Subject: Sputter coater for our thin-film laboratories

Hello,

Our research group deposits titanium films on single 200 mm wafers and needs a confocal sputter coater. Our workshop will build twelve a year for ourselves and partner laboratories. Parts and labour should stay under 200,000 euro each, without the power supplies.

Each machine has four magnetron sources, two for 100 mm targets and two for 150 mm. Our targets are 3 mm of titanium bonded to 3 mm of copper. We run up to 2 kW on a small one and 4.5 kW on a large one, never all four at full power. Between test series we change the geometry. Any one source must be able to point at the middle of the wafer, and we would like all four to do so at once. Each must also move 40 mm in height.

One person, standing in front, must be able to change all four targets without a hoist. Up to 10 kg of tools and parts gets laid down there meanwhile. Wafers change several times a day, and that must not disturb the sources. Wafer and holder weigh up to 2 kg, turn at 15 rpm or more and reach 300 °C. We need a base pressure of 5×10⁻⁶ mbar.

The closed machine may take 1,850 mm in width, 1,250 mm in depth and 2,400 mm in height, with an aisle of 1,100 mm in front, and may weigh 1,200 kg. The site gives 400 V three-phase at 32 A, of which 14 kW is ours, cooling water at 20 l/min and 4 bar, and air at 7 bar.

The machine also houses our 19-inch units (IEC 60297): two 6U HiPIMS pulsers, a 1U charging supply for each, and two 3U pulsed DC supplies. They put up to 1,000 V on the targets, so nobody may reach live or moving parts while they are on.

Regards

**Design reasoning**

I start with which way up the machine works. If the sources hang above the wafer, flakes fall on the film, and a target drops as soon as its clamp ring is off. So the sources stand below and the wafer lies face down above them. Each target's copper backing stands 1.5 mm deep in a recess and stays there when its ring is removed.

**Bringing four sources to the operator**

The sources share one stainless flange, 786 mm across and 25 mm thick. It weighs about 103 kg before its holes (0.0129 m³ × 8,000 kg/m³). I estimate 110 kg with tray and ports, plus 7 kg for each small source and 18 kg for each large one: 160 kg to move.

A flange hinged at its edge needs 160 × 9.81 × 0.393 = 617 N m to swing, and leaves the targets facing sideways. A flange that only drops keeps its middle 440 mm behind the cabinet front, with the chamber close above the heads. So the flange drops 400 mm and then rolls out 740 mm on a drawer. The rear head, upright, then ends 28 mm in front of the cabinet face, with the tray 865 mm above the floor.

For the lift, two screws would share the load but need synchronising and a second drive. The price aim decides for one screw in the right wall and a cantilevered carriage. Flange, sources, drawer, carriage and 10 kg of tools make about 265 kg, or 2.6 kN. At 30% efficiency a Tr24x5 screw needs 2,600 × 0.005 / (2π × 0.3) = 6.9 N m. A 250 W motor gives 1.7 N m, and through a 10:1 worm at 70% about 12 N m, enough for 4 kN. A brake backs up the screw.

The load hangs 478 mm from the rails. With guide blocks 230 mm apart on two rails, that is 2.6 × 478 / 230 / 2 = 2.7 kN on each block. With the drawer out, 205 kg at 740 mm adds 3.2 kN sideways. Size 30 profile rails carry tens of kilonewtons. The front carriage arm then takes 3.2 kN at 419 mm; a 60 × 60 × 4 tube sees about 85 MPa. The drawer slides are rated 300 kg a pair. The load ahead of the front feet tips with 205 × 0.32 = 66 kg m against about 295 kg m from the rest.

On closing, two coned pins bring the flange within 0.25 mm before its 692 mm step enters the 694 mm bore. The 7 mm seal cord lies in a dovetail 5.8 mm deep, so it stays up when the flange drops. Disc springs let the flange settle on it, and four pneumatic toggle clamps start the seal. Then air presses with 0.101 × π/4 × 730² = 42 kN. As a plain plate the flange sees about 23 MPa; three times that at a hole's edge is still only 70 MPa, and 304 yields at about 210 MPa.

**Aiming and cooling the heads**

Fixed heads can't follow the experiments, and motors for eight axes cost too much for settings changed between series. So height and tilt are set by hand. Each stem slides through an FKM ring and is held by a clamp. Above it a bellows bends between two pins, with ticks every 10° and an arc slot as stop. The two large sources stand on jack screws while their clamps are loose.

To point at the wafer's middle from the drawn height, the small front head needs atan(208/275) = 37° and a large one atan(166/345) = 26°. At the top of its 50 mm of travel the small one needs atan(208/226) = 43°, and a stop at 40° would leave it only the lower 28 mm. So the arc slot ends at 43° on the small heads and at 40° on the large. Bent to 43°, the small bellows keeps 4.1 mm for each of its 11 folds on the inside, against 4.2 mm at 40°, and is ordered for that bend. A large head at 40° pulls with at most 18 × 9.81 × 0.134 × sin 40° = 15 N m. One M6 lock screw at 5 kN holds 0.15 × 5,000 × 0.038 = 28 N m.

I limit targets to 30 W/cm², which is 2.4 kW small and 5.3 kW large. Water at 3 l/min runs at 2.5 m/s through one 4 × 5 mm groove in a copper plate and warms by 25 K at 5.3 kW. The magnets sit dry under that plate, in an aluminium cup on a 16 mm PPSU insulator. A 1.5 mm gap to the earthed can keeps plasma out. Each source has a shutter, turned from below the flange by a flexible shaft that follows height and tilt.

**Wafer, heat and pumping**

Loading through the lowered flange would cost 40 s each way at 10 mm/s and disturb the sources. Instead a port 260 × 120 mm in the chamber's front takes a 220 mm carrier, which drops into a cradle under the platen. The platen is a wheel with three 8 mm spokes. Hub and spokes shade 2,820 of the wafer's 31,400 mm², so an 800 W heater reaches nine tenths of its back. A 1.2 N m stepper with a 3:1 belt turns it at 20 rpm.

The 800 l/s turbo pump stands on the lid behind a gate valve, and a baffle hides its port from the targets. I estimate 450 l/s left, which at 5×10⁻⁶ mbar allows a gas load of 0.0023 mbar l/s. That lets me use FKM seals, which survive repeated opening; metal seals would be replaced each time.

**Twelve a year from stock**

No mould or casting pays at this volume. Frame and drawer are sawn S235 tube, welded and painted. The seats for rails, blocks and screw bearing are milled after welding, so distortion doesn't matter. Flange, chamber ring and lid are plasma-cut 304 plate, ground or finish-milled where they seal. Trays, shield caps and shutter discs are laser-cut; cups, cans and port flanges are turned. Pumps, valves, feedthroughs, slides, rails and interlocks are bought.

Water, air and gas reach the drawer through a left-hand energy chain and electrics through a right-hand one, both bent at 95 mm, nearly six diameters of the 16 mm water mains. Hanging loops follow the lift. The cathode's water tubes run uncut from the copper plate to the drawer's manifold, so no water joint lies beside the power socket at the stem's foot.

Assembly goes frame, lift, chamber, drawer, flange, then the sources, each lowered in from above and closed with its service cap from below. The rack, door and panels come last. For service the operator vents, lowers, opens the door, pulls the drawer, swings the shutter aside and undoes a cap and a clamp ring.

**What holds and what doesn't**

- Four sources, target sizes and wafer size: met.
- Any source at the wafer's middle: met over the whole height travel. The small ones need up to 43° and have 43°; the large ones need up to atan(166/302) = 29° and have 40°. Neighbours must stand upright. Whether the jacket hoses stay clear of a small head at full tilt is to be tested.
- All four at once: missed. The large cans touch at about 21° (203 sin 21° + 100 cos 21° = 166 mm) and need 26°. It takes wider stem circles, and so a larger flange and chamber; I ask the buyer whether that is worth it.
- Height: met, 50 mm. The left source reaches its top only after the front one is raised, because their shutter blades cross; a stop arm enforces it.
- Targets changed by one person from the front: to be tested, for the drawer's pull and for the reach to the rear target, whose middle lies 628 mm behind the drawer's front edge. Tools: met, 205 kg on 300 kg slides.
- Source power: the limits are set at 2.4 and 5.3 kW; the cooling is to be tested. All four at their limits would draw 15.4 kW, so the controller caps the machine at 14 kW.
- Wafer change without disturbing the sources: missed. Their settings stay, but without a load lock each change vents the chamber, and the targets must then be sputtered clean behind their shutters. The heater must also cool under 50 °C first, so several changes a day are to be tested. A load lock would end both, but its 220 mm carrier needs more than the 170 mm of depth left, so I ask the buyer whether it may stand out; its gate, pump and transfer arm are then to be worked out. Speed: met, 20 rpm. The 2 kg load: met; with 2.2 kg of wheel and cradle the spokes see about 14 MPa, and stainless steel yields at about 100 MPa even at 400 °C.
- 300 °C: to be tested; I estimate 340 °C. Base pressure: to be tested.
- Size: met, about 1,650 × 1,080 × 2,180 mm over feet, knobs, latches and rear valves. Aisle: met for the door, which sweeps 963 mm, and the drawer, which comes out 720 mm. With the cabinet face at the aisle's edge, that would leave only 380 mm to stand in front of the drawer, and ISO 13854 asks 500 mm where a body could be crushed. So I place the machine at the very back of its 1,250 mm, and mark its feet there on the site plan: less 900 mm of cabinet and 112 mm of rear valves, that sets the face back by 238 mm and leaves 618 mm.
- Mass: to be weighed. I estimate 890 to 1,020 kg.
- Air: met, 6 of the 7 bar. Electricity: not shown. Two large sources and a small one take 11 kW, which leaves 3 kW for supply losses, pumps and heater; these must be summed before release. Water: 18 of the 20 l/min, but the pressure isn't shown. At 3 l/min the 4 mm bore of the cathode tubes loses about 0.5 bar a metre, so each circuit's drop must be worked out against the 4 bar, and wider tubes drawn if it is too high; flow per circuit is to be tested.
- 19-inch units: met, all six fit, with a keyboard drawer added.
- Live and moving parts: guard locks, a flange switch and a drawer switch that frees the lift only within 0.5 mm of home; each interlock is to be tested. Still open: the rack door in front of the switchgear has only a hand latch. It needs a key lock or an isolator coupled to it, which isn't in the model yet.
- Cost: not costed; parts and labour must be priced against the 200,000 euro before release. Hand-set aiming, the single lift screw and parts cut from stock serve it.

The model that follows has neither the wider stem circles, nor a load lock, nor the rack door's lock; the load lock must be settled with the buyer, and the rack door's lock added, before release.

design.py (build123d, millimetres) builds the pieces and their assembly, and ends with product, the parts list, where each made piece names the folder of its shop programs. Part 1 of 7:

FILE: design.py
"""Confocal sputter coater: four magnetrons on a drop-down flange, drawn lowered and pulled out for service."""

import math
from collections import defaultdict
from dataclasses import dataclass
from functools import cache

from build123d import *


# ISO metric screws, by diameter
PITCH = {3: 0.5, 4: 0.7, 5: 0.8, 6: 1, 8: 1.25, 10: 1.5, 12: 1.75}
CLEARANCE = {3: 3.4, 4: 4.5, 5: 5.5, 6: 6.6, 8: 9, 10: 11}
COUNTERBORE = {3: 6, 4: 7.5, 5: 9.5, 6: 11, 8: 14}
COUNTERSINK = {3: 6.8, 4: 9, 5: 11.3, 6: 13.5}
CAP_HEAD = {3: 5.5, 4: 7, 5: 8.5, 6: 10, 8: 13, 10: 16}
HEXAGON = {5: (8, 3.5), 6: (10, 4), 8: (13, 5.3), 10: (16, 6.4)}
KEY = {3: 2.5, 4: 3, 5: 4, 6: 5, 8: 6, 10: 8}
CORD, GLAND_WIDTH, GLAND_DEPTH = 3, 4, 2.4  # FKM rings, squeezed by a fifth

# Base flange and shield tray
TRAY_Z = 900  # height above the floor
TRAY_D, TRAY_T, TRAY_GAP, TRAY_EYE = 670, 2, 4, 116
TRAY_SCREWS = ((300, 20), (300, 70), (100, 20))  # radius and angle in each quarter
TRAY_SLOT, SPARE_SLOT = 20, ((54, 61), (80, 75), 14)
RIM_H, RIM_T, RIM_TABS, RIM_TAB, RIM_TAB_H = 15, 1.5, range(3, 90, 14), 16, 4
CLIP_W, CLIP_H, CLIP_HOOK = 16, 25, 12
STANDOFF = 12
FLANGE_D, FLANGE_T, STEP_D, STEP_H = 786, 25, 692, 2
FLANGE_Z = TRAY_Z - TRAY_T - STANDOFF - STEP_H - FLANGE_T
FEED_AT, FEED_TRAY_HOLE, FEED_HOLE, FEED_SEAL, FEED_TUBES = (168, 170), 42, 25.5, 30, 18  # 1 inch baseplate feedthroughs
DRIVE_HOLE, DRIVE_SCREWS, DRIVE_SEAL, DRIVE_FOOT, DRIVE_REACH = 14, (26, 48), 23, 8, 10


@dataclass(frozen=True)
class Source:
    """One size of magnetron. Heights along the head count from the tilt pin."""

    name: str
    circle: float  # radius on which the stem stands
    pin_z: float
    tilt: float
    tilt_range: int  # from upright to the end of the arc slot
    stem: float
    stem_length: float
    bellows: float
    flex: float  # half the length of the bellows
    folds: int
    collar: float
    flat: float  # axis to the collar's flat
    clamp_y: float
    base: float
    top: float
    can: float
    can_bore: float
    aperture: float
    arm: float  # axis to the shutter shaft
    disc: float
    disc_h: float
    swing: float
    block_w: float
    block_end: float
    tray_hole: float
    drive: float  # stem to the shutter drive
    cable: float  # the shutter's flexible shaft
    well: float
    target: float
    bolt_circle: float
    bolts: int
    bolt: int
    cavity: float
    ring_magnet: tuple
    centre_magnet: float
    channel: tuple  # radii of the three laps of the water groove
    port: float
    port_circle: float
    port_bolts: int
    port_seal: float
    hub: float
    hub_h: float
    service: float  # height of the service cap


SMALL = Source("Small", circle=208, pin_z=TRAY_Z + 96, tilt=28, tilt_range=43, stem=25.4, stem_length=252, bellows=37, flex=31, folds=11,
               collar=46, flat=19.5, clamp_y=17.5, base=49, top=150, can=127, can_bore=117, aperture=82, arm=73, disc=130,
               disc_h=167, swing=110, block_w=19, block_end=82, tray_hole=76, drive=76, cable=3, well=50, target=100, bolt_circle=106,
               bolts=6, bolt=3, cavity=86, ring_magnet=(80, 66), centre_magnet=20, channel=(18, 27, 36), port=90, port_circle=74,
               port_bolts=4, port_seal=58, hub=56, hub_h=69, service=53)
LARGE = Source("Large", circle=166, pin_z=TRAY_Z + 26, tilt=18, tilt_range=40, stem=38.1, stem_length=164, bellows=54, flex=44, folds=14,
               collar=72, flat=34, clamp_y=26, base=65, top=200, can=200, can_bore=188, aperture=136, arm=124, disc=196,
               disc_h=211, swing=90, block_w=40, block_end=134, tray_hole=116, drive=124, cable=4, well=120, target=150, bolt_circle=170,
               bolts=6, bolt=4, cavity=140, ring_magnet=(132, 112), centre_magnet=30, channel=(26, 37, 48), port=156, port_circle=142,
               port_bolts=6, port_seal=127, hub=70, hub_h=61, service=62)
# name, size, angle about the flange, side of the shutter shaft, height setting, shutter opening
STATIONS = (("right", LARGE, 90, -1, 0, 70), ("left", LARGE, -90, 1, 0, 63), ("front", SMALL, 0, -1, 0, 105), ("rear", SMALL, 180, 1, 8, 105))

# Stem and tilt bracket
STEM_WALL, CUFF, HEIGHT_RANGE = 1.6, 2, 50
COLLAR_H, COLLAR_SLIT, COLLAR_SEAT, COLLAR_DROP = 12, 1, 9.5, 60
CHEEK_T, CHEEK_W, CHEEK_SCREWS, PIN_D = 9.5, 24, 11, 8
PIN_SHOULDER, PIN_HEAD, PIN_SOCKET = 10, (12.5, 5.5), (4, 3)
PIN_THREAD, PIN_RELIEF = 8, (4.6, 1.5)  # the tip stays inside the inner cheek
LOCK_PLATE = (16, 15.5, 6)
SECTOR_R, SECTOR_ANGLES, LOCK_R, TICK_R, TICK_STEP, TICK_W, TICK_DEPTH = 46, (-20, 52), 38, (43, 44.8), 10, 1, 0.3
PORT_T, PORT_H, PORT_GROOVE_Z, STEM_GLAND, STEM_PLAY = 12, 69, 20, 2.45, 0.16
CLAMP_H, CLAMP_SLIT, CLAMP_HINGE, CLAMP_FIXINGS = 16, 2, 4, (75, 140)
SERVICE_D, SERVICE_BORE, SERVICE_GRIP, SERVICE_LEDGE, SERVICE_T, SERVICE_CIRCLE = 64, 52, 15, 2, 6, 28
SOCKET_THREAD, TUBE_GLAND, TUBE_GLAND_H, DRAIN_HOLE = (14, 1), (12, 1.5), 20, 4  # threads: size and pitch
TUBE_LANE, LEAD_LANE, LEAD_LOOP = 7.5, 5, 21  # radii at which tubes and lead run down the stem, and of the lead's loop in the cap
STOP_ARM, STOP_EYE, STOP_TIP = (40, 12), (70, 49), (22, 25.5)  # wide and thick; outside and bore; wide, and its radius about the front stem
JACK_R, JACK_EAR, JACK_HOLE, JACK_T = 44, 20, 8.5, PORT_H - LARGE.hub_h  # M8 jack screw of the large sources

# Head, from the underside of its base
BASE_LIP, BASE_T, CAN_SCREW_Z, CAN_SLOT, CAP_T, VENT_D, VENT_DROP = 2, 16, 9, 8, 3, 1.5, 8
INSULATOR_D, INSULATOR_T, FLOOR_T, FLOOR_BORE, FLOOR_CIRCLE, FLOOR_SEAL = 100, 16, 8, 38, 56, 73
SLEEVE_D, SLEEVE_BORE, SLEEVE_CUP, SLEEVE_SEAT, DARK_SPACE = 6.4, 4.2, (15, 12.4, 13), 3, 1.5  # cup: across, bore, height
PLATE_T, PLATE_BOSS, MAGNET_H, TARGET_SEAT, TARGET_PLAY, SEAT_NOTCH = 10, 12, 15, 2.5, 0.2, 8
CHANNEL_W, CHANNEL_DEPTH, CHANNEL_END, CHANNEL_TURN, PORT_THREAD, WATER_BORE = 4, 5, 45, 22, 7.5, 5
MEMBRANE_T, FOIL_T, BACKING_T, TARGET_T, RING_LIP, RING_GAP, YOKE_T, CONDUCTOR = 0.8, 0.2, 3, 3, 3, 0.5, 8, (8, 16)
MAGNET_PLAY, POCKET_DEPTH, STUD_LENGTH, STUD_RELIEF, LEAD_HOLE = 0.4, 15.1, 7.5, (3.8, 1.5), (4, 8)
TUBE_D, TUBE_WALL, FITTING_THREAD, FITTING_LENGTH, FITTING_HOLE = 6.35, 0.9, 10, 14, 16

# Shutters
SHAFT_D, JOURNAL_D, JOURNAL_PLAY, SPIGOT_PLAY, TAIL, SPIGOT = 13, 8, 0.12, 0.05, 35, 14  # the pressed bush closes in by 0.04
SHAFT_HOLE, FLAT_START, FLAT_DEPTH, HUB_SCREW_Z = 14.5, 3, 0.7, 8
FLEX_GRIP, FLEX_SCREWS, FLEX_SQUARE, FLEX_DRAWN, FLEX_FERRULE = 16, (4, 11), 3.2, 11, (6, 10)
STOP_R, STOP_PIN, STOP_PROUD = 14, (4, 16), 9  # end stops of the large shutters
BLOCK_H, TONGUE_T, TONGUE_SCREWS, BUSH_D, BUSH_FLANGE = 19, 6, (10, 21), 10, 1
HUB_D, HUB_H, HUB_BOSS, DISC_T, LOBE_R, RING_COLLAR = 14, 20, 9, 2, 10, (19, 12)

# Cooling jacket of the large heads, about its middle
JACKET_MID, JACKET_T, JACKET_H, JACKET_GAP = 133, 1.5, 88, 14
COIL_Z, COIL_ANGLE, COIL_TURN_R, COIL_LEAD = 41, 18, 10, 52
COIL_STRAIGHT = 10  # for the bender's clamp
BAR_X, BAR_T, BAR_Y, SHORT_BAR, LONG_BAR = 107, 10, (25, 43), 74, 100
BAR_SCREW, TENSION_Z, BRIDGE_Y, BRIDGE_T, GUIDE = (36, 30), (-16, 0, 16), 28, 3, (108, 134, 18, 52)
UNION_GRIP, UNION_LENGTH, SPACER = 8, 48, (6, 1)

# Drawer
TRAVEL, DRAWER_W, DRAWER_L, DRAWER_TUBE = 740, 560, 840, (25, 50, 2.5, 4)
SEAT_H = 16
DRAWER_Z = FLANGE_Z - SEAT_H
BRACE_X, BRACE_ANGLE, BRACE_SEAT, BRACE_JACK = 93, 40, 117, 83
KEY_X, KEY_Y, KEY_SCREWS, KEY_H = -51, -403, (46, (-408, -388)), 67
SLIDE_W, SLIDE_H, SLIDE_BOLTS, SLIDE_SCREWS = 22, 60, (-360, -120, 120, 360), (-330, -110, 110, 330)
MANIFOLD_X, MANIFOLD_SCREWS, FLAG_T = (-130, 130), 120, 10
CHAIN_X, CHAIN_Y, CHAIN_W, CHAIN_MID, CHAIN_END, CHAIN_SCREWS = 244, 300, (58, 72), 15, (44, 28, 4), 24  # energy chains
TROUGH, TROUGH_Y = (90, 25, 3), (330, 1110)
RIVET_NUTS = {4: (6, 10), 5: (7, 11)}  # in thin walls, by screw: hole and length

FRAME_TUBE, RAIL_TUBE = (40, 40, 5, 7), (40, 40, 3, 5)
POST, POST_WALL = FRAME_TUBE[0], FRAME_TUBE[2]
OPENING, FRONT_Y, DEPTH, FOOT_Z, LINTEL_Z, ROOF_Z, RACK_W = 956, 300, 900, 70, 1319, 2174, 493
SIDE_X, BACK_Y = OPENING / 2, FRONT_Y + DEPTH
RACK_X = SIDE_X + 2 * POST + RACK_W / 2
RIGHT_X = RACK_X + RACK_W / 2 + POST
PANEL_T, PANE_T, PANE_HOLE, FOOT_PLATE_T, FLOOR_PLATE = 1.5, 4, 10, 12, (-350, -110, 8)
UPPER_SCREWS, PANE_SCREWS, PANE_TAB_Z, ROOF_SCREWS = (1420, 2100), (200, 1280), 996, (-300, 300)
LINTEL_BOLTS, LINTEL_BOLT_Y, PANEL_FOLD = (-415, -138, 138, 415), 325, 38
REAR_SCREWS, SERVICE_SCREWS_Z, RACK_SIDE_SCREWS, CONTROL_SCREWS = (600, 1280, 2100), (200, 1100, 2100), (200, 750, 1280), (1380, 2090)
GLAND_Z, MAINS_X = 180, -170
FLUID_Z, FLUID_T, FLUID_SCREWS, FLUID_PORT_Z, FLUID_PORT, FLUID_PITCH, UNIT_SCREWS = (160, 560), 2, (200, 520), 460, (18, 24), 22, 90
SLEEVES = {6: (10, 1.7), 8: (13, 2), 10: (16, 2.5)}  # crush sleeves in hollow sections, by screw: diameter and wall
PANE_BUSH, FLANGE_EARTH, LID_EARTH, POST_EARTH_Z = (18, 1, 8, 6.2), (0, 110), (-40, -280), 1270
PUMP_AT, PUMP_SCREWS = (-230, 800), (200, 300)

# Lift
LIFT, LIFT_BELOW, LEAD = 365, 35, 5
CHAMBER_Y, CHAMBER_Z = TRAVEL, FLANGE_Z + FLANGE_T + LIFT
GUIDE_Y, UPRIGHT, RAIL_Z, RAIL_LENGTH, RAIL_PITCH = 260, (30, 40), 400, 880, 80
BLOCK_Z, BLOCK_RISE, BLOCK_SCREWS = (500, 730), 45, 40  # size 30 profile rail
CARRIAGE_T, CARRIAGE_Z, CARRIAGE_W, ARM_Y, ARM_Z, ARM_TUBE, BEAM_TUBE = 15, (450, 790), 760, 340, 540, (60, 60, 4, 6), (40, 60, 3, 5)
SEAT_CUT, TRACK, RAIL_W = 2, (64, 1), 28  # seats of rails, blocks and bearing housing are milled after welding
CARRIAGE_X = SIDE_X - BLOCK_RISE - CARRIAGE_T + TRACK[1]
BEAM_X = DRAWER_W / 2 + SLIDE_W + BEAM_TUBE[0] / 2
NUT_Z, NUT_T, NUT_SCREWS, SHELF_Z, SHELF_T, GEAR_SCREWS, SCREW_SLOT, FLOAT_HOLE = 600, 18, 38, 370, 10, 54, 26, 7.5
HOUSING_Z, HOUSING_H, HOUSING_W, HOUSING_SEAT, HOUSING_NOSE, HOUSING_SCREWS = 1210, 66, 84, 90, 38, (64, 40)
BEARING, SEAT_DEPTH, COVER_T, COVER_SCREWS, WALL_PLATE_T = (20, 47, 14), 28.2, 5, 44, 12
SENSOR_SCREWS, SENSOR_SET, SENSOR_NOSE, SENSOR_W, SENSOR_GAP, BUFFER, BUFFER_Y = 16, 2.5, 25, 30, 2, 30, 150
HOME_Y, HOME_GAP = 370, 0.5  # the flag meets its switch head on, and is seen only in the last 0.5 of the drawer's travel
CENTRING_AT, CENTRING_PIN, CENTRING_CONE, CENTRING_PLAY = (242, 338), (24, 112), (4, 37), 0.5  # pin: across, long; cone: tip, long
EAR_W, EAR_T, EAR_SCREWS, TOMMY_HOLE = 44, 8, (40, 70), 6  # the screws' places count in from the pin
BLOCK_L, OVERRUN = 96, 1.5  # a limit switch trips this far past its end of the stroke
LIMIT_Z = (BLOCK_Z[0] - BLOCK_L / 2 - LIFT_BELOW - OVERRUN, BLOCK_Z[1] + BLOCK_L / 2 + LIFT + OVERRUN)

# Chamber and substrate stage
CHAMBER_BORE, SHELL_BORE, SHELL_T, LID_Z, LID_D, LID_T = 694, 730, 4, 1720, 750, 25  # shell and lid
BAY_W, BAY_H, BAY_T, BAY_REACH = 260, 120, 5, 425  # inside of the loading port and of the two shutter pockets
LOAD_Z, POCKET_Z, POCKET_ANGLE = 1635, 1545, 22
LOAD_FLANGE, LOAD_DOOR, LOAD_SEAL, LOAD_CUTOUT = (390, 180, 14), (300, 160, 20), (278, 138, 20), (420, 200)
LOAD_HINGE_Z, LATCH_GAP, LOAD_APRON, VIEW_BORE, VIEW_T = 42, 18, 40, 46, 14
LOAD_LOCK_AT, LOAD_LOCK, LOAD_LOCK_SCREWS, LOAD_KEY_SCREWS, LOAD_KEY_T = (-120, -106), (-35, 85, 36, 18), (-27, 77), (34, 48), 3  # guard lock, about its key slot: from, to, high, deep
FORK_W, FORK_T, FORK_TIP, FORK_SCREWS = 36, 10, 10, (46, 20)  # about the swing bolt
SWING_PIVOT, SWING_ANGLE, SWING_BOLT, SWING_SCREWS, KNOB, KNOB_TURNS = 11, 60, 8, 54, (63, 18, 26, 15), 3  # knob: across, its hub, the hub's length, the star's
TRACE_D, TRACE_WALL, TRACE_BEND, TRACE_STRAIGHT, HOOP_Z, HOOP_GAP, HOOP_LEAD, LID_COIL_R, LID_COIL_START = 10, 1.5, 25, 16, (1440, 1660), 90, 90, 120, 165  # water tubes
MAIN_SEAL, MAIN_CORD, DOVETAIL, DOVETAIL_ENTRY = 730, 7, (6.4, 5.8, 76), 10
LUG_Y, LUG_W, LUG_T, LUG_HOLE, CHAMBER_BEAM_X, RING_LEAD_IN = 150, 60, 12, 14, 420, 1
CLAMP_PORTS = ((464, 16), (464, 46))
CLAMP_ANGLES, CLAMP_SCREWS, CLAMP_PIN, CLAMP_ARM = (-117, -63, 63, 117), (381, 24), (415, -29), 30
CLAMP_PAD = (8, 4.4)  # across and high; it is squeezed by 0.4 on the closed flange
PUMP_Y, PUMP_BORE, PUMP_CIRCLE, PUMP_BOLTS, PUMP_FLANGE, PUMP_RECESS, PUMP_GAP = 200, 213, 260, 12, (285, 16), (213.2, 4.5), 3.9  # ISO-F 200 (ISO 1609)
BAFFLE_D, BAFFLE_T, BAFFLE_BITE, BAFFLE_SPACER, BAFFLE_SCREWS = 280, 2, 100, (12, 2.5, 30), (122, (-10, 90, 190))
TURBO_WATER = (-110, 25, 215)  # mouths of the turbo pump's two water ports
NIPPLE_H, VALVE_T, OUTLET_X, OUTLET_Z, KF_FLANGE, FORE_VALVE_L, CROSS_ARM = 66, 70, 130, 210, (40, 5), 100, 50  # foreline KF 25 (ISO 2861)
GAUGE_AT, VENT_AT, RELIEF_AT, ROUGH_AT = ((200, -230), (110, -285)), (-95, -290), (-240, -190), (280, -120)
STAGE_BORE, STAGE_CIRCLE, STAGE_SEAL, STAGE_H, STAGE_TOP_CIRCLE = 26, 74, 43, 90, 42
PLATEN_Z, PLATEN_D, PLATEN_T, PLATEN_HUB, PLATEN_FLOOR = 1642, 250, 8, (32, 54), 12
PLATEN_BORE, PLATEN_SPOKES, PLATEN_SPOKE, PLATEN_SPIGOT = 210, 3, 8, 16
WAFER, WAFER_POCKET, CARRIER, CARRIER_PLAY, GRIP = (200, 0.7), 0.9, (220, 4), 0.3, (30, 170, 3)  # handle: wide, reach, thick
CRADLE_H, CRADLE_LEDGE, CRADLE_RIM, CRADLE_BORE, CRADLE_SCREWS = 12, 2.5, 2, 204, (117.5, (15, 65, 115, 165))
HEATER_FEED, HEATER_D, HEATER_LEGS, HEATER_DROP, HEATER_T, HEATER_SHIELDS, HEATER_SCREW_IN = (-305, 0), 220, 160, 64, 15, (6, 13), 12
SCREEN_ARM, SCREEN_DROP, SCREEN_T, SCREEN_SWING, SCREEN_SHAFT, SCREEN_SPINDLE, SCREEN_SOCKET = 190, 98, 3, 80, 20, 12, 36
PULLEY_TEETH, BELT_PITCH, BELT_CENTRES, BELT_TAKE_UP, MOTOR_SCREWS, MOTOR_PLATE_T, HOME_R = (60, 20), 5, 108, 2.5, 47.1, 5, 38  # NEMA 23

# Door and interlocks
DOOR_OPEN, DOOR_STOP, DOOR_W, DOOR_Z, DOOR_Y, DOOR_TUBE = 100, 110, 950, (113, 1316), 296, (35, 20, 2, 3)
HINGE_AT, HINGE_Z, HINGE_SCREWS, LEAF_T = (SIDE_X, 290), (290, 1144), (22, 38), 3
TAB, TAB_HOLE, STILE_TABS, RAIL_TAB_X, HANDLE_Z, HANDLE_SPAN = (26, 30, 3), 16, (430, 1024), 330, 1000, 120
LOCK_X, LOCK_Y, LOCK_Z, LOCK_SCREWS, LOCK_HANGERS = -247, 320, 1240, ((-155, -16), (-155, 16), (-32, -16), (-32, 16)), (-392, -340)
SWITCH_Y, SWITCH_SCREWS, SWITCH_HANGERS, BRACKET_T, HANGER_Y, HANGER_HOLE = 318, ((0, 1289), (50, 1289)), (-80, 95), 5, 328, 8

# 19 inch rack (IEC 60297): bottom edge and height of each front
RACK_Y, RACK_PANEL, RACK_HOLES, STRIP = 308, 483, 465, (21.5, 6)  # 450 clear between the strips
UNIT_W, UNIT_FOOT, SUPPORT = 444, 3, (40, 2)
PULSERS, SUPPLIES, KEYBOARD = ((420, 266), (687, 266)), ((954, 133), (1088, 133)), (1222, 88)
CHARGERS = ((114, 44), (159, 44))  # a DC charging supply for each pulser
LOWER_PANEL, UPPER_PANEL, RACK_SCREW_IN = (204, 214), (1312, 820), (37.7, 6)
GRID_HOLE, GRID_PITCH, GRID = 10.5, 15.5, (27, 15)
SCREEN_Z, SCREEN_CUTOUT, SCREEN_SCREWS, STOP_AT, RESET_AT = 1700, (340, 260), (360, 280), (-170, 1420), (-90, 1420)
ISOLATOR_AT, ISOLATOR_CUTOUT, ISOLATOR_SCREWS = (170, 1420), 52, 62
CONTROL_T, CONTROL_Z, DIN_Y, DIN_Z, DIN_LENGTH, DIN_SCREWS = 3, 1340, 700, (1440, 1620, 1800, 1980), 560, (-270, 0, 270)
PARTITION_X, ENTRY_Y, ENTRY_Z, ENTRY, ENTRY_SCREWS, RACK_DOOR_T, RACK_HINGE_Z = 548.5, 1090, (840, 1520), (70, 170, 6), 190, 4, (1480, 2030)

EARTH_STUD, STUD_FLANGE, NUT_M6_H, LUG_SEAT = 16, (7.5, 1), 5.2, 2  # on the inside of each cover of the rack
COVER_STUDS = {"Operator panel": (40, 1370), "Lower rack panel": (100, 300), "Service panel": (60, 1390), "Rack door": (-170, 1700), "Rack side panel": (260, 1180), "Roof": (RACK_X + 60, 1040)}

X, Y, Z = Vector(1, 0, 0), Vector(0, 1, 0), Vector(0, 0, 1)
RISING, SINKING = (Align.CENTER, Align.CENTER, Align.MIN), (Align.CENTER, Align.CENTER, Align.MAX)
FLIP, HALF_TURN = Rot(180, 0, 0), Rot(0, 0, 180)
FACING_FRONT, FACING_RIGHT = Plane.XZ.location, Plane.YZ.location


# ---------------------------------------------------------------- features


def at(x=0, y=0, z=0, way=Z):
    """A place whose own z points along way: out of the metal, for a hole."""
    return Plane((x, y, z), z_dir=way).location


def polar(r, degrees):
    return r * math.cos(math.radians(degrees)), r * math.sin(math.radians(degrees))


def circle(d, count, z=0, start=0, way=Z, centre=(0, 0)):
    return [Pos(*centre) * at(*polar(d / 2, start + 360 * k / count), z, way) for k in range(count)]


def radial(d, count, z, start=0):
    return [Rot(0, 0, start + 360 * k / count) * at(d / 2, 0, z, X) for k in range(count)]


def corners(w, h, z=0, way=Z):
    return [at(i * w / 2, j * h / 2, z, way) for i in (-1, 1) for j in (-1, 1)]


def sunk(places, depth):
    return [p * Pos(0, 0, -depth) for p in places]


def block(x0, x1, y0, y1, z0, z1, mode=Mode.ADD):
    with Locations(((x0 + x1) / 2, (y0 + y1) / 2, (z0 + z1) / 2)):
        Box(abs(x1 - x0), abs(y1 - y0), abs(z1 - z0), mode=mode)


def boss(places, d, height):
    with Locations(*places):
        Cylinder(d / 2, height, align=RISING)


def drill(places, d, depth):
    with Locations(*places):
        Cylinder(d / 2, depth, align=SINKING, mode=Mode.SUBTRACT)


def tap(places, d, depth):
    """Blind tapped holes, drilled three pitches deeper than the thread."""
    drill(places, d, depth)
    drill(places, round(d - PITCH[d], 1), depth + 3 * PITCH[d])


def counterbore(places, d, depth, head):
    drill(places, CLEARANCE[d], depth)
    drill(places, COUNTERBORE[d], head)


def countersink(places, d, depth):
    drill(places, CLEARANCE[d], depth)
    with Locations(*places):
        Cone(CLEARANCE[d] / 2, COUNTERSINK[d] / 2, (COUNTERSINK[d] - CLEARANCE[d]) / 2, align=SINKING, mode=Mode.SUBTRACT)


def hexagon(place, flats, height, mode=Mode.ADD):
    with BuildSketch(Plane(place)) as section:
        RegularPolygon(flats / 2, 6, major_radius=False)
    extrude(section.sketch, height, mode=mode)


def turn(*points, mode=Mode.ADD):
    """Revolves (radius, z) corners about z; a third number chamfers that corner."""
    outline = []
    for before, corner, after in zip(points[-1:] + points[:-1], points, points[1:] + points[:1]):
        here = Vector(*corner[:2])
        outline += [here + (Vector(*p[:2]) - here).normalized() * corner[2] for p in (before, after)] if corner[2:] else [here]
    with BuildSketch(Plane.XZ) as section:
        Polygon(*outline, align=None)
    revolve(section.sketch, Axis.Z, mode=mode)


def groove(mean, z, way=1, width=GLAND_WIDTH, depth=GLAND_DEPTH):
    """A ring groove in a face that looks up (way 1) or down."""
    inner, outer = (mean - width) / 2, (mean + width) / 2
    turn((inner, z), (outer, z), (outer, z - way * depth), (inner, z - way * depth), mode=Mode.SUBTRACT)


def prism(points, thickness, plane=Plane.XY, radius=0, mode=Mode.ADD):
    with BuildSketch(plane) as section:
        Polygon(*points, align=None)
        if radius:
            fillet(section.vertices(), radius)
    extrude(section.sketch, thickness, dir=plane.z_dir, mode=mode)


def slab(x0, x1, y0, y1, thickness, radius, plane=Plane.XY, mode=Mode.ADD):
    prism(((x0, y0), (x1, y0), (x1, y1), (x0, y1)), thickness, plane, radius, mode)


def slot(start, end, width, depth, plane=Plane.XY):
    a, b = Vector(*start), Vector(*end)
    with BuildSketch(plane) as section:
        SlotCenterPoint((a + b) / 2, b, width)
    extrude(section.sketch, depth, mode=Mode.SUBTRACT)


def arc_slot(radius, start, end, width, z, depth):
    with BuildSketch(Plane.XY.offset(z)) as section:
        SlotArc(Edge.make_three_point_arc(*(polar(radius, a) for a in (start, (start + end) / 2, end))), width)
    extrude(section.sketch, depth, dir=Z, mode=Mode.SUBTRACT)


def rolled(radius, thickness, z0, z1, start, angle, mode=Mode.ADD):
    """Sheet rolled about z on an inside radius."""
    with BuildSketch(Plane.XZ.rotated((0, 0, start))) as section:
        Polygon((radius, z0), (radius + thickness, z0), (radius + thickness, z1), (radius, z1), align=None)
    revolve(section.sketch, Axis.Z, angle, mode=mode)


def fold(x0, x1, y, height, t):
    """A flange folded up from sheet on z = 0 at a radius of one thickness; its outside lies at y."""
    with BuildSketch(Plane.YZ.offset(x0)) as section:
        with Locations((y - 2 * t, 2 * t)):
            Circle(2 * t)
            Circle(t, mode=Mode.SUBTRACT)
            Rectangle(2 * t, 2 * t, align=(Align.MIN, Align.MAX), mode=Mode.INTERSECT)
        with Locations((y - t, 2 * t)):
            Rectangle(t, height - 2 * t, align=Align.MIN)
    extrude(section.sketch, x1 - x0)


def tube(section, length, axis):
    """Hollow section (across, high, wall, corner), centred on the origin, along X, Y or Z."""
    w, h, wall, r = section
    plane = {"X": Plane.YZ, "Y": Plane.XZ, "Z": Plane.XY}[axis]
    with BuildSketch(plane) as outline:
        RectangleRounded(w, h, r)
        RectangleRounded(w - 2 * wall, h - 2 * wall, r - wall, mode=Mode.SUBTRACT)
    extrude(outline.sketch, length / 2, both=True)


def pipe(d, wall, length):
    with BuildPart() as piece:
        turn((d / 2 - wall, 0), (d / 2, 0), (d / 2, length), (d / 2 - wall, length))
    return piece.part


def bent_path(point, heading, toward, steps):
    """The centre line that a tube bender's steps give."""
    path = []
    for word, amount, *radius in steps:
        if word == "FEED":
            path.append(Edge.make_line(point, point := point + heading * amount))
        elif word == "TURN":
            toward = toward.rotate(Axis((0, 0, 0), heading), amount)
        else:
            centre, spin = point + toward * radius[0], Axis((0, 0, 0), heading.cross(toward))
            middle, end = (centre + (point - centre).rotate(spin, a) for a in (amount / 2, amount))
            path.append(Edge.make_three_point_arc(point, middle, end))
            point, heading, toward = end, heading.rotate(spin, amount), toward.rotate(spin, amount)
    return Wire(path)


def bent_tube(d, wall, start, heading, toward, steps):
    with BuildPart() as piece:
        with BuildSketch(Plane(start, z_dir=heading)):
            Circle(d / 2)
            Circle(d / 2 - wall, mode=Mode.SUBTRACT)
        sweep(path=bent_path(start, heading, toward, steps))
    return piece.part


# ---------------------------------------------------------------- flange and tray


def station(s, angle):
    """Where a stem meets the floor; y points to the middle of the flange."""
    return Rot(0, 0, angle) * Pos(0, -s.circle)


def drive_place(s, angle, side):
    return station(s, angle) * Pos(side * s.drive, 0)


def quarters(x, y):
    return [(i * x, j * y) for i in (1, -1) for j in (1, -1)]


TRAY_POINTS = [p for r, a in TRAY_SCREWS for p in quarters(*polar(r, a))]
BRACE_START = Vector(BRACE_X, DRAWER_TUBE[0] - DRAWER_L / 2)
SEAT_POINT, JACK_POINT = (tuple(BRACE_START + Vector(*polar(run, BRACE_ANGLE)))[:2] for run in (BRACE_SEAT, BRACE_JACK))


def port_screws(s, z=0):
    return circle(s.port_circle, s.port_bolts, z, 180 / s.port_bolts, -Z)


CENTRING_R = math.hypot(*CENTRING_AT)
CENTRING_PLACES = [Rot(0, 0, math.degrees(math.atan2(CENTRING_AT[1], k * CENTRING_AT[0]))) * Pos(CENTRING_R, 0) for k in (1, -1)]


def ear_screws(z):
    return [at(-inset, 0, z) for inset in EAR_SCREWS]


def make_centring_ear():
    """Screwed under the flange's rear half; its wide hole lets the pin be set to the closed flange"""
    with BuildPart() as piece:
        slab(-EAR_SCREWS[1] - 15, 0, -EAR_W / 2, EAR_W / 2, EAR_T, 0)
        boss([at()], EAR_W, EAR_T)
        drill([at(z=EAR_T)], LUG_HOLE, EAR_T)
        countersink(ear_screws(EAR_T), 6, EAR_T)
    return piece.part


def make_base_flange():
    top = FLANGE_T + STEP_H
    with BuildPart() as piece:
        turn((0, 0), (FLANGE_D / 2, 0), (FLANGE_D / 2, FLANGE_T), (STEP_D / 2, FLANGE_T), (STEP_D / 2, top), (0, top))
        for _, s, angle, side, _, _ in STATIONS:
            drill([station(s, angle) * at(z=top)], s.well, top)
            drill([drive_place(s, angle, side) * at(z=top)], DRIVE_HOLE, top)
        drill([at(*p, top) for p in quarters(*FEED_AT)], FEED_HOLE, top)
        tap([at(*p, top) for p in TRAY_POINTS], 6, 10)
        tap([station(s, angle) * p for _, s, angle, *_ in STATIONS for p in port_screws(s)], 6, 10)
        tap([drive_place(s, angle, side) * p for _, s, angle, side, *_ in STATIONS for p in corners(*DRIVE_SCREWS, 0, -Z)], 4, 10)
        tap([at(*p, 0, -Z) for p in quarters(*SEAT_POINT)], 8, 16)
        tap([at(*p, 0, -Z) for p in (*quarters(*JACK_POINT), FLANGE_EARTH)], 6, 14)
        tap([place * FLIP * p for place in CENTRING_PLACES for p in ear_screws(0)], 6, 10)
    return piece.part


def tray_quarter(i, j):
    """The quarter toward x = i, y = j. The flexible shafts pass through keyhole slots."""
    r = TRAY_D / 2
    with BuildPart() as piece:
        boss([at()], TRAY_D, TRAY_T)
        block(i * TRAY_GAP / 2, i * r, j * TRAY_GAP / 2, j * r, 0, TRAY_T, Mode.INTERSECT)
        drill([at(z=TRAY_T)], TRAY_EYE, TRAY_T)
        drill([at(0, j * SMALL.circle, TRAY_T)], SMALL.tray_hole, TRAY_T)
        drill([at(i * LARGE.circle, 0, TRAY_T)], LARGE.tray_hole, TRAY_T)
        drill([at(i * FEED_AT[0], j * FEED_AT[1], TRAY_T)], FEED_TRAY_HOLE, TRAY_T)
        drill([at(x, y, TRAY_T) for x, y in TRAY_POINTS if x * i > 0 and y * j > 0], CLEARANCE[6], TRAY_T)
        if i < 0:
            slot((0, j * SMALL.circle), (-SMALL.drive, j * SMALL.circle), TRAY_SLOT, TRAY_T)
        if j < 0:
            slot((i * LARGE.circle, 0), (i * LARGE.circle, -LARGE.drive), TRAY_SLOT, TRAY_T)
        if i < 0 and j < 0:
            slot(*((-x, -y) for x, y in SPARE_SLOT[:2]), SPARE_SLOT[2], TRAY_T)
        for angle in RIM_TABS:
            with Locations(Rot(0, 0, math.degrees(math.atan2(j * polar(1, angle)[1], i * polar(1, angle)[0]))) * Pos(r, 0)):
                Box(2 * RIM_T + 0.6, RIM_TAB + 0.6, TRAY_T, align=RISING, mode=Mode.SUBTRACT)
    return piece.part


RIM_START = 0.5  # degrees left open at each end


def make_tray_rim():
    inside = TRAY_D / 2 - RIM_T
    tab = math.degrees(RIM_TAB / (TRAY_D / 2))
    with BuildPart() as piece:
        rolled(inside, RIM_T, 0, RIM_H, RIM_START, 90 - 2 * RIM_START)
        for angle in RIM_TABS:
            rolled(inside, RIM_T, -RIM_TAB_H, 0, angle - tab / 2, tab)
    return piece.part


CLIP_WEB = ((-CLIP_W / 2, 2), (2 - CLIP_W / 2, 0), (CLIP_W / 2 - 2, 0), (CLIP_W / 2, 2), (CLIP_W / 2, CLIP_H - 2 * RIM_T), (-CLIP_W / 2, CLIP_H - 2 * RIM_T))


def make_rim_clip():
    with BuildPart() as piece:
        prism(CLIP_WEB, RIM_T)
        fold(-CLIP_W / 2, CLIP_W / 2, CLIP_H, CLIP_HOOK, RIM_T)
    return piece.part


def make_tray_standoff():
    with BuildPart() as piece:
        hexagon(at(), 10, STANDOFF)
        boss([at(way=-Z)], 6, 8)
        drill([at(z=STANDOFF)], 6, 9)
    return piece.part


def feedthrough_bolt():
    """1 inch baseplate feedthrough: the head seals on z = 0, the nut goes on the shank."""
    turn((0, 6), (18, 6, 0.5), (18, 0), (12.5, 0), (12.5, -42, 1), (0, -42))
    groove(FEED_SEAL, 0, -1)


HOSE_TAILS = ((-FEED_TUBES / 2, 63), (FEED_TUBES / 2, 36))


def make_water_feedthrough():
    with BuildPart() as piece:
        feedthrough_bolt()
        for x, top in HOSE_TAILS:
            boss([at(x, 0, 6)], TUBE_D, top - 6)
            boss([at(x, 0, top - 11)], 11, 11)
            boss([at(x * 0.7, 0, -42, -Z)], TUBE_D, 15)
        x, top = HOSE_TAILS[0]
        hexagon(at(x, 0, 16), 14, 6)
        boss([at(x, 0, 22)], 11, 3)
        hexagon(at(x, 0, 25), 14, 13)
        hexagon(at(HOSE_TAILS[1][0], 0, 6), 14, 8)
    return piece.part


def make_gas_feedthrough():
    with BuildPart() as piece:
        feedthrough_bolt()
        boss([at(z=6)], TUBE_D, 6)
        boss([at(z=-42, way=-Z)], TUBE_D, 15)
        drill([at(z=12)], 4.5, 69)
    return piece.part


def make_feedthrough_nut():
    with BuildPart() as piece:
        hexagon(at(), 32, 10)
        drill([at(z=10)], 25, 10)
    return piece.part


def make_shutter_drive():
    """Magnetic rotary feedthrough with its vane actuator, stops and reed switches"""
    with BuildPart() as piece:
        slab(-20, 20, -31, 31, DRIVE_FOOT, 5, Plane.XY.offset(-DRIVE_FOOT))
        turn((0, -DRIVE_FOOT), (17, -DRIVE_FOOT), (17, -62), (21, -62), (21, -104, 1), (15, -104), (15, -122, 1), (0, -122))
        boss([at(20, y, -85, X) for y in (-7, 7)], 10, 12)
        groove(DRIVE_SEAL, 0)
        drill([at()], JOURNAL_D + 0.06, 70)
        drill([at(z=-70)], 24, 8)
        drill(corners(*DRIVE_SCREWS), CLEARANCE[4], DRIVE_FOOT)
    return piece.part


def make_shutter_drive_spindle():
    """Its telescopic square output, 75 long, is swaged on the flexible shaft and follows the source's height over the whole range. The two are drawn as one"""
    half = FLEX_SQUARE / 2
    with BuildPart() as piece:
        turn((0, -77.9), (11.9, -77.9), (11.9, -70.1), (JOURNAL_D / 2 - 0.02, -70.1), (JOURNAL_D / 2 - 0.02, DRIVE_REACH, 0.4), (0, DRIVE_REACH))
        block(-half, half, -half, half, DRIVE_REACH, DRIVE_REACH + FLEX_DRAWN)
        boss([at(z=DRIVE_REACH + FLEX_DRAWN)], *FLEX_FERRULE)
    return piece.part


# ---------------------------------------------------------------- stem, port and tilt bracket


def clamp_screws(s, z):
    return [at(*polar((s.hub + s.stem) / 4, a), z, -Z) for a in CLAMP_FIXINGS]


def port_flange(s):
    """Guides the stem through a sliding O-ring"""
    bore, gland = (s.stem + STEM_PLAY) / 2, s.stem / 2 + STEM_GLAND
    with BuildPart() as piece:
        turn((bore, 0, 1), (s.port / 2, 0, 0.5), (s.port / 2, -PORT_T, 0.5), (s.hub / 2, -PORT_T), (s.hub / 2, -s.hub_h, 0.5), (bore, -s.hub_h, 0.5),
             (bore, -PORT_GROOVE_Z - GLAND_WIDTH), (gland, -PORT_GROOVE_Z - GLAND_WIDTH), (gland, -PORT_GROOVE_Z), (bore, -PORT_GROOVE_Z))
        groove(s.port_seal, 0)
        drill(port_screws(s, -PORT_T), CLEARANCE[6], PORT_T)
        tap(clamp_screws(s, -s.hub_h), 5, 13)
    return piece.part


def pinch_screw(s):
    return at(s.stem / 2 + 6.5, -9, -CLAMP_H / 2, -Y)


def stem_clamp(s):
    """Holds the stem's height against weight and air pressure. One half is screwed to the port, the other closes about a thin hinge"""
    with BuildPart() as piece:
        turn((s.stem / 2, 0, 0.5), (s.hub / 2, 0, 0.5), (s.hub / 2, -CLAMP_H, 0.5), (s.stem / 2, -CLAMP_H, 0.5))
        for start, end in ((0, s.hub), (-s.stem / 2 - CLAMP_HINGE, -s.hub)):
            block(start, end, -CLAMP_SLIT / 2, CLAMP_SLIT / 2, -CLAMP_H, 0, Mode.SUBTRACT)
        counterbore(clamp_screws(s, -CLAMP_H), 5, CLAMP_H, 5.5)
        drill([pinch_screw(s)], 5, s.hub)
        drill([pinch_screw(s)], CLEARANCE[5], 9)
        drill(sunk([pinch_screw(s)], -s.hub), COUNTERBORE[5], s.hub)
    return piece.part


def stem(s):
    """Its lower end is chamfered to pass the seal."""
    r = s.stem / 2
    with BuildPart() as piece:
        turn((r - STEM_WALL, 0), (r, 0, 0.7), (r, s.stem_length), (r - STEM_WALL, s.stem_length))
    return piece.part


def neck_length(s):
    return s.base + BASE_T - s.flex - CUFF


def neck(s):
    return pipe(s.stem, STEM_WALL, neck_length(s))


def bellows(s):
    """Formed bellows with weld cuffs, bent about the tilt pin. Its 0.15 wall is drawn 0.6 thick"""
    bend = math.radians(s.tilt)
    radius = s.flex / math.tan(bend / 2)

    def ring(share, d, past=0):
        way = Vector(0, math.sin(bend * share), math.cos(bend * share))
        centre = Vector(0, radius * (1 - way.Z), radius * way.Y - s.flex) + way * past
        return Wire.make_circle(d / 2, Plane(centre, x_dir=X, z_dir=way))

    def skin(less, shift, past):
        fold_shape = ((0.12 + shift, s.stem), (0.36 + shift, s.bellows), (0.64 - shift, s.bellows), (0.88 - shift, s.stem))
        folds = [ring((k + f) / s.folds, d - less) for k in range(s.folds) for f, d in fold_shape]
        return Solid.make_loft([ring(0, s.stem - less, -past), *folds, ring(1, s.stem - less, past)], ruled=True)

    with BuildPart() as piece:
        add(skin(0, 0, CUFF))
        add(skin(1.2, 0.08, CUFF + 1), mode=Mode.SUBTRACT)
    return piece.part


def half_collar(s):
    """Two of these, turned half round, clamp the stem or the neck; the flat carries a cheek."""
    middle = COLLAR_H / 2
    with BuildPart() as piece:
        boss([at()], s.collar, COLLAR_H)
        block(COLLAR_SLIT / 2, s.flat, -s.collar, s.collar, 0, COLLAR_H, Mode.INTERSECT)
        drill([at(z=COLLAR_H)], s.stem, COLLAR_H)
        drill([at(s.flat, y, middle, X) for y in (-CHEEK_SCREWS / 2, CHEEK_SCREWS / 2)], 4, s.flat)
        drill([at(s.flat, s.clamp_y, middle, X)], 4, s.flat)
        counterbore([at(s.flat, -s.clamp_y, middle, X)], 4, s.flat, s.flat - COLLAR_SEAT)
    return piece.part


def collar_h(s):
    """Underside of the upper collar."""
    return s.base - COLLAR_H - 2


def cheek_screws(y, z=CHEEK_T):
    return [at(x, y, z) for x in (-CHEEK_SCREWS / 2, CHEEK_SCREWS / 2)]


def inner_cheek(s):
    with BuildPart() as piece:
        slab(-CHEEK_W / 2, CHEEK_W / 2, 0, collar_h(s) + COLLAR_H, CHEEK_T, 0)
        boss([at()], CHEEK_W, CHEEK_T)
        drill([at(z=CHEEK_T)], 6, CHEEK_T)
        drill(cheek_screws(collar_h(s) + COLLAR_H / 2), CLEARANCE[4], CHEEK_T)
    return piece.part


LOCK_PLAY = math.degrees((CLEARANCE[6] - 6) / 2 / LOCK_R)
TICKS = [[polar(r, k - 90 - math.degrees(math.asin(CHEEK_W / 2 / TICK_R[1]))) for r in TICK_R] for k in range(0, LARGE.tilt_range + 1, TICK_STEP)]


def sector_cheek(s):
    """The ends of the arc slot are the tilt stops; the ticks are read against the outer cheek's edge."""
    half, top = CHEEK_W / 2, collar_h(s) + COLLAR_H
    first, middle, last = (polar(SECTOR_R, a - 90) for a in (SECTOR_ANGLES[0], 0, SECTOR_ANGLES[1]))
    with BuildPart() as piece:
        with BuildSketch() as outline:
            with BuildLine():
                Polyline(last, (half, 4), (half, top), (-half, top), (-half, -10), first)
                ThreePointArc(first, middle, last)
            make_face()
            fillet([v for v in outline.vertices() if v.Y < top - 1], 6)
        extrude(amount=CHEEK_T)
        drill([at(z=CHEEK_T)], 6, CHEEK_T)
        drill(cheek_screws(top - COLLAR_H / 2), CLEARANCE[4], CHEEK_T)
        arc_slot(LOCK_R, LOCK_PLAY - 90, s.tilt_range - LOCK_PLAY - 90, CLEARANCE[6], 0, CHEEK_T)
        for start, end in TICKS:
            for z in (0, CHEEK_T - TICK_DEPTH):
                slot(start, end, TICK_W, TICK_DEPTH, Plane.XY.offset(z))
    return piece.part


def make_outer_cheek():
    with BuildPart() as piece:
        slab(-CHEEK_W / 2, CHEEK_W / 2, -COLLAR_DROP, 0, CHEEK_T, 0)
        boss([at()], CHEEK_W, CHEEK_T)
        drill([at(z=CHEEK_T)], PIN_D, CHEEK_T)
        drill([at(0, -LOCK_R, CHEEK_T)], CLEARANCE[6], CHEEK_T)
        counterbore(cheek_screws(COLLAR_H / 2 - COLLAR_DROP), 4, CHEEK_T, 4.5)
    return piece.part


def make_cheek_spacer():
    with BuildPart() as piece:
        slab(-CHEEK_W / 2, CHEEK_W / 2, 0, COLLAR_H, CHEEK_T, 0)
        drill(cheek_screws(COLLAR_H / 2), CLEARANCE[4], CHEEK_T)
    return piece.part


def make_lock_plate():
    """Nut of the tilt lock; its lower edge lies over the collar, so that it can't turn."""
    wide, high, t = LOCK_PLATE
    foot = LOCK_R - COLLAR_DROP + COLLAR_H + 0.5
    with BuildPart() as piece:
        slab(-wide / 2, wide / 2, foot, foot + high, t, 1)
        drill([at(z=t)], 6, t)
    return piece.part


def make_tilt_pin():
    """A shoulder screw with a short thread: the 11 of an ISO 7379 screw would reach the small bellows."""
    (head_d, head_h), (neck_d, neck_h), (key, deep), r = PIN_HEAD, PIN_RELIEF, PIN_SOCKET, PIN_D / 2 - 0.02
    top = PIN_SHOULDER + head_h
    with BuildPart() as piece:
        turn((0, -PIN_THREAD), (3, -PIN_THREAD, 0.6), (3, -neck_h), (neck_d / 2, -neck_h), (neck_d / 2, 0), (r, 0), (r, PIN_SHOULDER), (head_d / 2, PIN_SHOULDER), (head_d / 2, top, 0.6), (0, top))
        drill([at(z=top)], key, deep + 0.5)
        hexagon(at(z=top), key, -deep, Mode.SUBTRACT)
    return piece.part


def service_screws(z, way=Z):
    return circle((SERVICE_D + SERVICE_BORE) / 2, 2, z, 90, way)


def service_cap(s):
    """Closes the stem's air side and is the upper height stop; the stem stands on its ledge"""
    nose, bore, ledge, under = s.stem / 2 + 8, s.stem / 2 + 0.05, s.stem / 2 - STEM_WALL, -SERVICE_GRIP - SERVICE_LEDGE
    with BuildPart() as piece:
        turn((bore, 0, 0.5), (nose, 0, 0.5), (nose, 3 - SERVICE_GRIP), (SERVICE_D / 2, 3 - SERVICE_GRIP, 1), (SERVICE_D / 2, -s.service),
             (SERVICE_BORE / 2, -s.service), (SERVICE_BORE / 2, under), (ledge, under), (ledge, -SERVICE_GRIP), (bore, -SERVICE_GRIP))
        drill([at(nose, 0, -6, X)], 5, nose)
        tap(service_screws(-s.service, -Z), 3, 8)
    return piece.part


SERVICE_PORTS = circle(SERVICE_CIRCLE, 3, SERVICE_T, 180)

def service_holes():
    """The water tubes pass uncut through two glands. With these slack the plate slides 50 down the tubes, as far as the lead's loop allows, and the socket's terminal lies open."""
    drill(service_screws(SERVICE_T), CLEARANCE[3], SERVICE_T)
    drill(SERVICE_PORTS[:1], SOCKET_THREAD[0], SERVICE_T)
    drill(SERVICE_PORTS[1:], TUBE_GLAND[0], SERVICE_T)
    drill([at(z=SERVICE_T)], DRAIN_HOLE, SERVICE_T)


def make_service_plate():
    with BuildPart() as piece:
        boss([at()], SERVICE_D, SERVICE_T)
        service_holes()
    return piece.part


def eared_disc(d, t):
    with BuildSketch() as outline:
        Circle(d / 2)
        SlotCenterPoint((0, JACK_R / 2), (0, JACK_R), JACK_EAR)
    extrude(outline.sketch, t)


def make_jack_plate():
    """Service plate of a large source. The jack screw is captive in its ear: it carries the source while the clamp is loose, and keeps its heading"""
    with BuildPart() as piece:
        eared_disc(SERVICE_D, SERVICE_T)
        service_holes()
        drill([at(0, JACK_R, SERVICE_T)], JACK_HOLE, SERVICE_T)
    return piece.part


def make_jack_lug():
    """Nut of the jack screw, between port flange and stem clamp"""
    with BuildPart() as piece:
        eared_disc(LARGE.hub, JACK_T)
        drill([at(z=JACK_T)], LARGE.stem + 2, JACK_T)
        drill(clamp_screws(LARGE, 0), CLEARANCE[5], JACK_T)
        drill([at(0, JACK_R, JACK_T)], 8, JACK_T)
    return piece.part


STOP_REACH, STOP_HEADING = math.hypot(SMALL.circle, LARGE.circle), math.degrees(math.atan2(LARGE.circle, SMALL.circle))


def make_stop_arm():
    """Hangs under the left source's plate and ends 4 below the front source's. The two blades cross in plan:
    the left source can rise, or the front one sink, only until they are 6 apart"""
    (wide, t), (eye, bore), (tip, short) = STOP_ARM, STOP_EYE, STOP_TIP
    with BuildPart() as piece:
        boss([at()], eye, t)
        prism(((0, -wide / 2), (STOP_REACH / 2, -wide / 2), (STOP_REACH - short, -tip / 2), (STOP_REACH - short, tip / 2), (STOP_REACH / 2, wide / 2), (0, wide / 2)), t)
        drill([at(z=t)], bore, t)
        drill([Rot(0, 0, -STOP_HEADING) * p for p in service_screws(t)], CLEARANCE[3], t)
    return piece.part


def make_power_socket():
    r = SOCKET_THREAD[0] / 2
    with BuildPart() as piece:
        turn((0, -SERVICE_T), (r, -SERVICE_T, 0.6), (r, 0), (8, 0), (8, 14), (10, 14), (10, 32, 1), (0, 32))
        hexagon(at(), 17, 5)
    return piece.part


def make_water_fitting():
    r = FITTING_THREAD / 2
    with BuildPart() as piece:
        turn((2, -6), (r, -6, 0.6), (r, 0), (6, 0), (6, FITTING_LENGTH, 1), (2, FITTING_LENGTH))
        hexagon(at(z=0), 13, 6)
        drill([at(z=FITTING_LENGTH)], 4, FITTING_LENGTH + 6)
    return piece.part


def make_tube_gland():
    """Grips a water tube, so that no pull reaches the fitting in the cathode."""
    r = TUBE_GLAND[0] / 2
    with BuildPart() as piece:
        turn((0, -SERVICE_T), (r, -SERVICE_T, 0.6), (r, 0), (6.5, 0), (6.5, TUBE_GLAND_H, 1.5), (0, TUBE_GLAND_H))
        for z, high in ((0, 4), (8, 8)):
            hexagon(at(z=z), 14, high)
        drill([at(z=TUBE_GLAND_H)], 6.2, TUBE_GLAND_H + SERVICE_T)
    return piece.part


# ---------------------------------------------------------------- magnetron head


def head_height(s):
    return s.top - s.base


def cathode_d(s):
    return s.can_bore - 2 * DARK_SPACE


RING_H = MEMBRANE_T + FOIL_T + BACKING_T + TARGET_T + RING_LIP


def cup_top(s):
    return head_height(s) - DARK_SPACE - RING_H - PLATE_T


def tongue_screws(s, z=0):
    return [at(s.can / 2 - inset, 0, z, -Z) for inset in TONGUE_SCREWS]


def head_base(s):
    seat = s.can_bore / 2 - 0.1
    with BuildPart() as piece:
        turn((s.stem / 2 + 0.05, 0, 0.5), (s.can / 2, 0, 0.5), (s.can / 2, BASE_LIP), (seat, BASE_LIP), (seat, BASE_T, 1), (s.stem / 2 + 0.05, BASE_T))
        tap(circle(FLOOR_CIRCLE, 4, BASE_T), 4, 9)
        tap(tongue_screws(s), 4, 8)
        tap(radial(2 * seat, 4, CAN_SCREW_Z, 45), 4, 8)
    return piece.part


def make_insulator():
    with BuildPart() as piece:
        turn((FLOOR_BORE / 2 - 3, 0, 0.5), (INSULATOR_D / 2, 0, 0.5), (INSULATOR_D / 2, INSULATOR_T, 0.5), (FLOOR_BORE / 2 - 3, INSULATOR_T, 0.5))
        groove(FLOOR_SEAL, 0, -1)
        groove(FLOOR_SEAL, INSULATOR_T)
        drill(circle(FLOOR_CIRCLE, 4, INSULATOR_T), CLEARANCE[6], INSULATOR_T)
    return piece.part


def make_screw_sleeve():
    """Its cup shrouds the earthed screw head: 20 of creepage to the live floor above it, 15 below."""
    d, bore, high = SLEEVE_CUP
    end = 1 - FLOOR_T - INSULATOR_T
    with BuildPart() as piece:
        turn((SLEEVE_BORE / 2, end), (SLEEVE_D / 2, end, 0.3), (SLEEVE_D / 2, 0), (d / 2, 0), (d / 2, high), (bore / 2, high), (bore / 2, SLEEVE_SEAT), (SLEEVE_BORE / 2, SLEEVE_SEAT))
    return piece.part


def cup_seal(s):
    return s.cavity + 7


def cathode_cup(s):
    """Holds the magnets dry, open to room air through the stem"""
    high = cup_top(s) - BASE_T - INSULATOR_T
    with BuildPart() as piece:
        turn((FLOOR_BORE / 2, 0, 0.5), (cathode_d(s) / 2, 0, 1), (cathode_d(s) / 2, high, 0.5), (s.cavity / 2, high, 0.5), (s.cavity / 2, FLOOR_T), (FLOOR_BORE / 2, FLOOR_T, 1))
        groove(cup_seal(s), high)
        drill(circle(FLOOR_CIRCLE, 4, FLOOR_T), CLEARANCE[6], FLOOR_T)
        tap(circle(s.bolt_circle, s.bolts, high), s.bolt, 2.75 * s.bolt)
    return piece.part


def water_ports(s, z):
    return [at(*polar(s.channel[0], a), z, -Z) for a in (CHANNEL_END, -CHANNEL_END)]


def yoke_screws(s, z):
    return [HALF_TURN * p for p in water_ports(s, z)]


def ring_screws(s, z):
    return circle(s.bolt_circle, s.bolts, z, 180 / s.bolts)


def water_way(s):
    """One narrow groove from port to port, so that 3 l/min run at 2.5 m/s under the whole race track."""
    inner, middle, outer = s.channel
    near, far, first, second = CHANNEL_TURN, 180 - CHANNEL_TURN, (middle - inner) / 2, (outer - middle) / 2
    out = (("BEND", far - CHANNEL_END, inner), ("TURN", 180), ("BEND", 180, first), ("BEND", far - near, middle), ("TURN", 180), ("BEND", 180, second))
    steps = (*out, ("BEND", 360 - 2 * near, outer), *reversed(out))
    return bent_path(Vector(*polar(inner, CHANNEL_END)), Vector(*polar(1, CHANNEL_END + 90)), Vector(*polar(-1, CHANNEL_END)), steps)


def seat_notches(s):
    return [[polar(d / 2, 360 * k / s.bolts) for d in (s.target, cathode_d(s))] for k in range(s.bolts)]


def cooling_plate(s):
    """Water groove on top, in a recess that keeps the target while its ring is off; magnet pockets below"""
    outer, inner = s.ring_magnet
    top, seat = PLATE_T + TARGET_SEAT, s.target / 2 + TARGET_PLAY
    with BuildPart() as piece:
        turn((0, -PLATE_BOSS), (s.cavity / 2 - 0.1, -PLATE_BOSS, 0.5), (s.cavity / 2 - 0.1, 0), (cathode_d(s) / 2, 0), (cathode_d(s) / 2, top), (seat, top), (seat, PLATE_T), (0, PLATE_T))
        groove((outer + inner) / 2, -PLATE_BOSS, -1, (outer - inner) / 2 + MAGNET_PLAY, POCKET_DEPTH)
        drill([at(z=-PLATE_BOSS, way=-Z)], s.centre_magnet + MAGNET_PLAY, POCKET_DEPTH)
        way = water_way(s)
        with BuildSketch(Plane(way @ 0, x_dir=Z, z_dir=way % 0)) as section:
            with Locations((PLATE_T, 0)):
                Rectangle(2 * CHANNEL_DEPTH, CHANNEL_W)
        sweep(section.sketch, way, mode=Mode.SUBTRACT)
        drill(water_ports(s, -PLATE_BOSS), FITTING_THREAD, PORT_THREAD)
        drill(water_ports(s, -PLATE_BOSS), FITTING_THREAD - 1, PORT_THREAD + 3)
        drill(water_ports(s, -PLATE_BOSS), WATER_BORE, PLATE_BOSS + PLATE_T)
        tap(yoke_screws(s, -PLATE_BOSS), 4, 11.5)
        for start, end in seat_notches(s):
            slot(start, end, SEAT_NOTCH, TARGET_SEAT, Plane.XY.offset(PLATE_T))
        counterbore(circle(s.bolt_circle, s.bolts, PLATE_T), s.bolt, PLATE_T, s.bolt + 1)
        drill(ring_screws(s, top), s.bolt, top)
    return piece.part


def disc(d, t):
    with BuildPart() as piece:
        boss([at()], d, t)
    return piece.part


def membrane(s):
    return disc(s.target, MEMBRANE_T)


def target_foil(s):
    """Soft graphite fills the gap between backing plate and membrane, which the vacuum would leave empty"""
    return disc(s.target, FOIL_T)


def backing_plate(s):
    """Spreads the race track's heat. The copper grows more than the titanium on it, so the warm pair bows its middle down on the foil"""
    return disc(s.target, BACKING_T)


def target(s):
    return disc(s.target, TARGET_T)


def centre_magnet(s):
    return disc(s.centre_magnet, MAGNET_H)


def ring_magnet(s):
    return pipe(s.ring_magnet[0], (s.ring_magnet[0] - s.ring_magnet[1]) / 2, MAGNET_H)


def yoke(s):
    with BuildPart() as piece:
        boss([at()], s.cavity - 2, YOKE_T)
        drill(water_ports(s, 0), FITTING_HOLE, YOKE_T)
        drill(yoke_screws(s, 0), CLEARANCE[4], YOKE_T)
        drill([at(z=YOKE_T)], 5, YOKE_T)
    return piece.part


def make_conductor():
    (d, length), (neck_d, neck_h) = CONDUCTOR, STUD_RELIEF
    with BuildPart() as piece:
        turn((0, STUD_LENGTH), (2.5, STUD_LENGTH, 0.5), (2.5, neck_h), (neck_d / 2, neck_h), (neck_d / 2, 0), (d / 2, 0), (d / 2, -length, 0.5), (0, -length))
        drill([at(z=-length, way=-Z)], *LEAD_HOLE)
    return piece.part


def clamp_ring(s):
    """Its foot stays clear of the cooling plate, so that the lip presses the target on its foil."""
    seat, lip, foot = s.target / 2 + TARGET_PLAY, s.target / 2 - 3, TARGET_SEAT + RING_GAP
    with BuildPart() as piece:
        turn((seat, foot, 0.6), (cathode_d(s) / 2, foot), (cathode_d(s) / 2, RING_H, 0.5), (lip, RING_H, 1.5), (lip, RING_H - RING_LIP), (seat, RING_H - RING_LIP))
        countersink(ring_screws(s, RING_H), s.bolt, RING_H)
    return piece.part


def cap_screws(s, z):
    return circle((s.can + s.can_bore) / 2, 4, z)


def can_seat(s):
    """Radius of the flats under the can's screw heads."""
    return s.can_bore / 2 + 1.5


def can(s):
    """Earthed shield; it drops over its four screws by open slots."""
    high, screw_z = head_height(s) - BASE_LIP, CAN_SCREW_Z - BASE_LIP
    with BuildPart() as piece:
        turn((s.can_bore / 2, 0), (s.can / 2, 0), (s.can / 2, high, 0.4), (s.can_bore / 2, high))
        tap(cap_screws(s, high), 3, 7)
        drill(radial(s.can, 4, high - VENT_DROP), VENT_D, (s.can - s.can_bore) / 4)
        for angle in range(0, 360, 90):
            side = Plane.YZ.rotated((0, 0, angle))
            slot((0, screw_z), (0, -10), CAN_SLOT, 10, side.offset(can_seat(s)))
            slot((0, screw_z), (0, -10), CLEARANCE[4], 10, side.offset(s.can_bore / 2 - 2))
    return piece.part


def shield_cap(s):
    with BuildPart() as piece:
        boss([at()], s.can, CAP_T)
        drill([at(z=CAP_T)], s.aperture, CAP_T)
        drill(cap_screws(s, CAP_T), CLEARANCE[3], CAP_T)
    return piece.part


# ---------------------------------------------------------------- shutters


def stop_pins(s, z):
    """The peg in the shaft's collar swings between them."""
    half = s.swing / 2 + math.degrees(math.asin(STOP_PIN[0] / STOP_R))
    return [Pos(s.arm, 0) * at(*polar(STOP_R, 180 + k * half), z) for k in (-1, 1)]
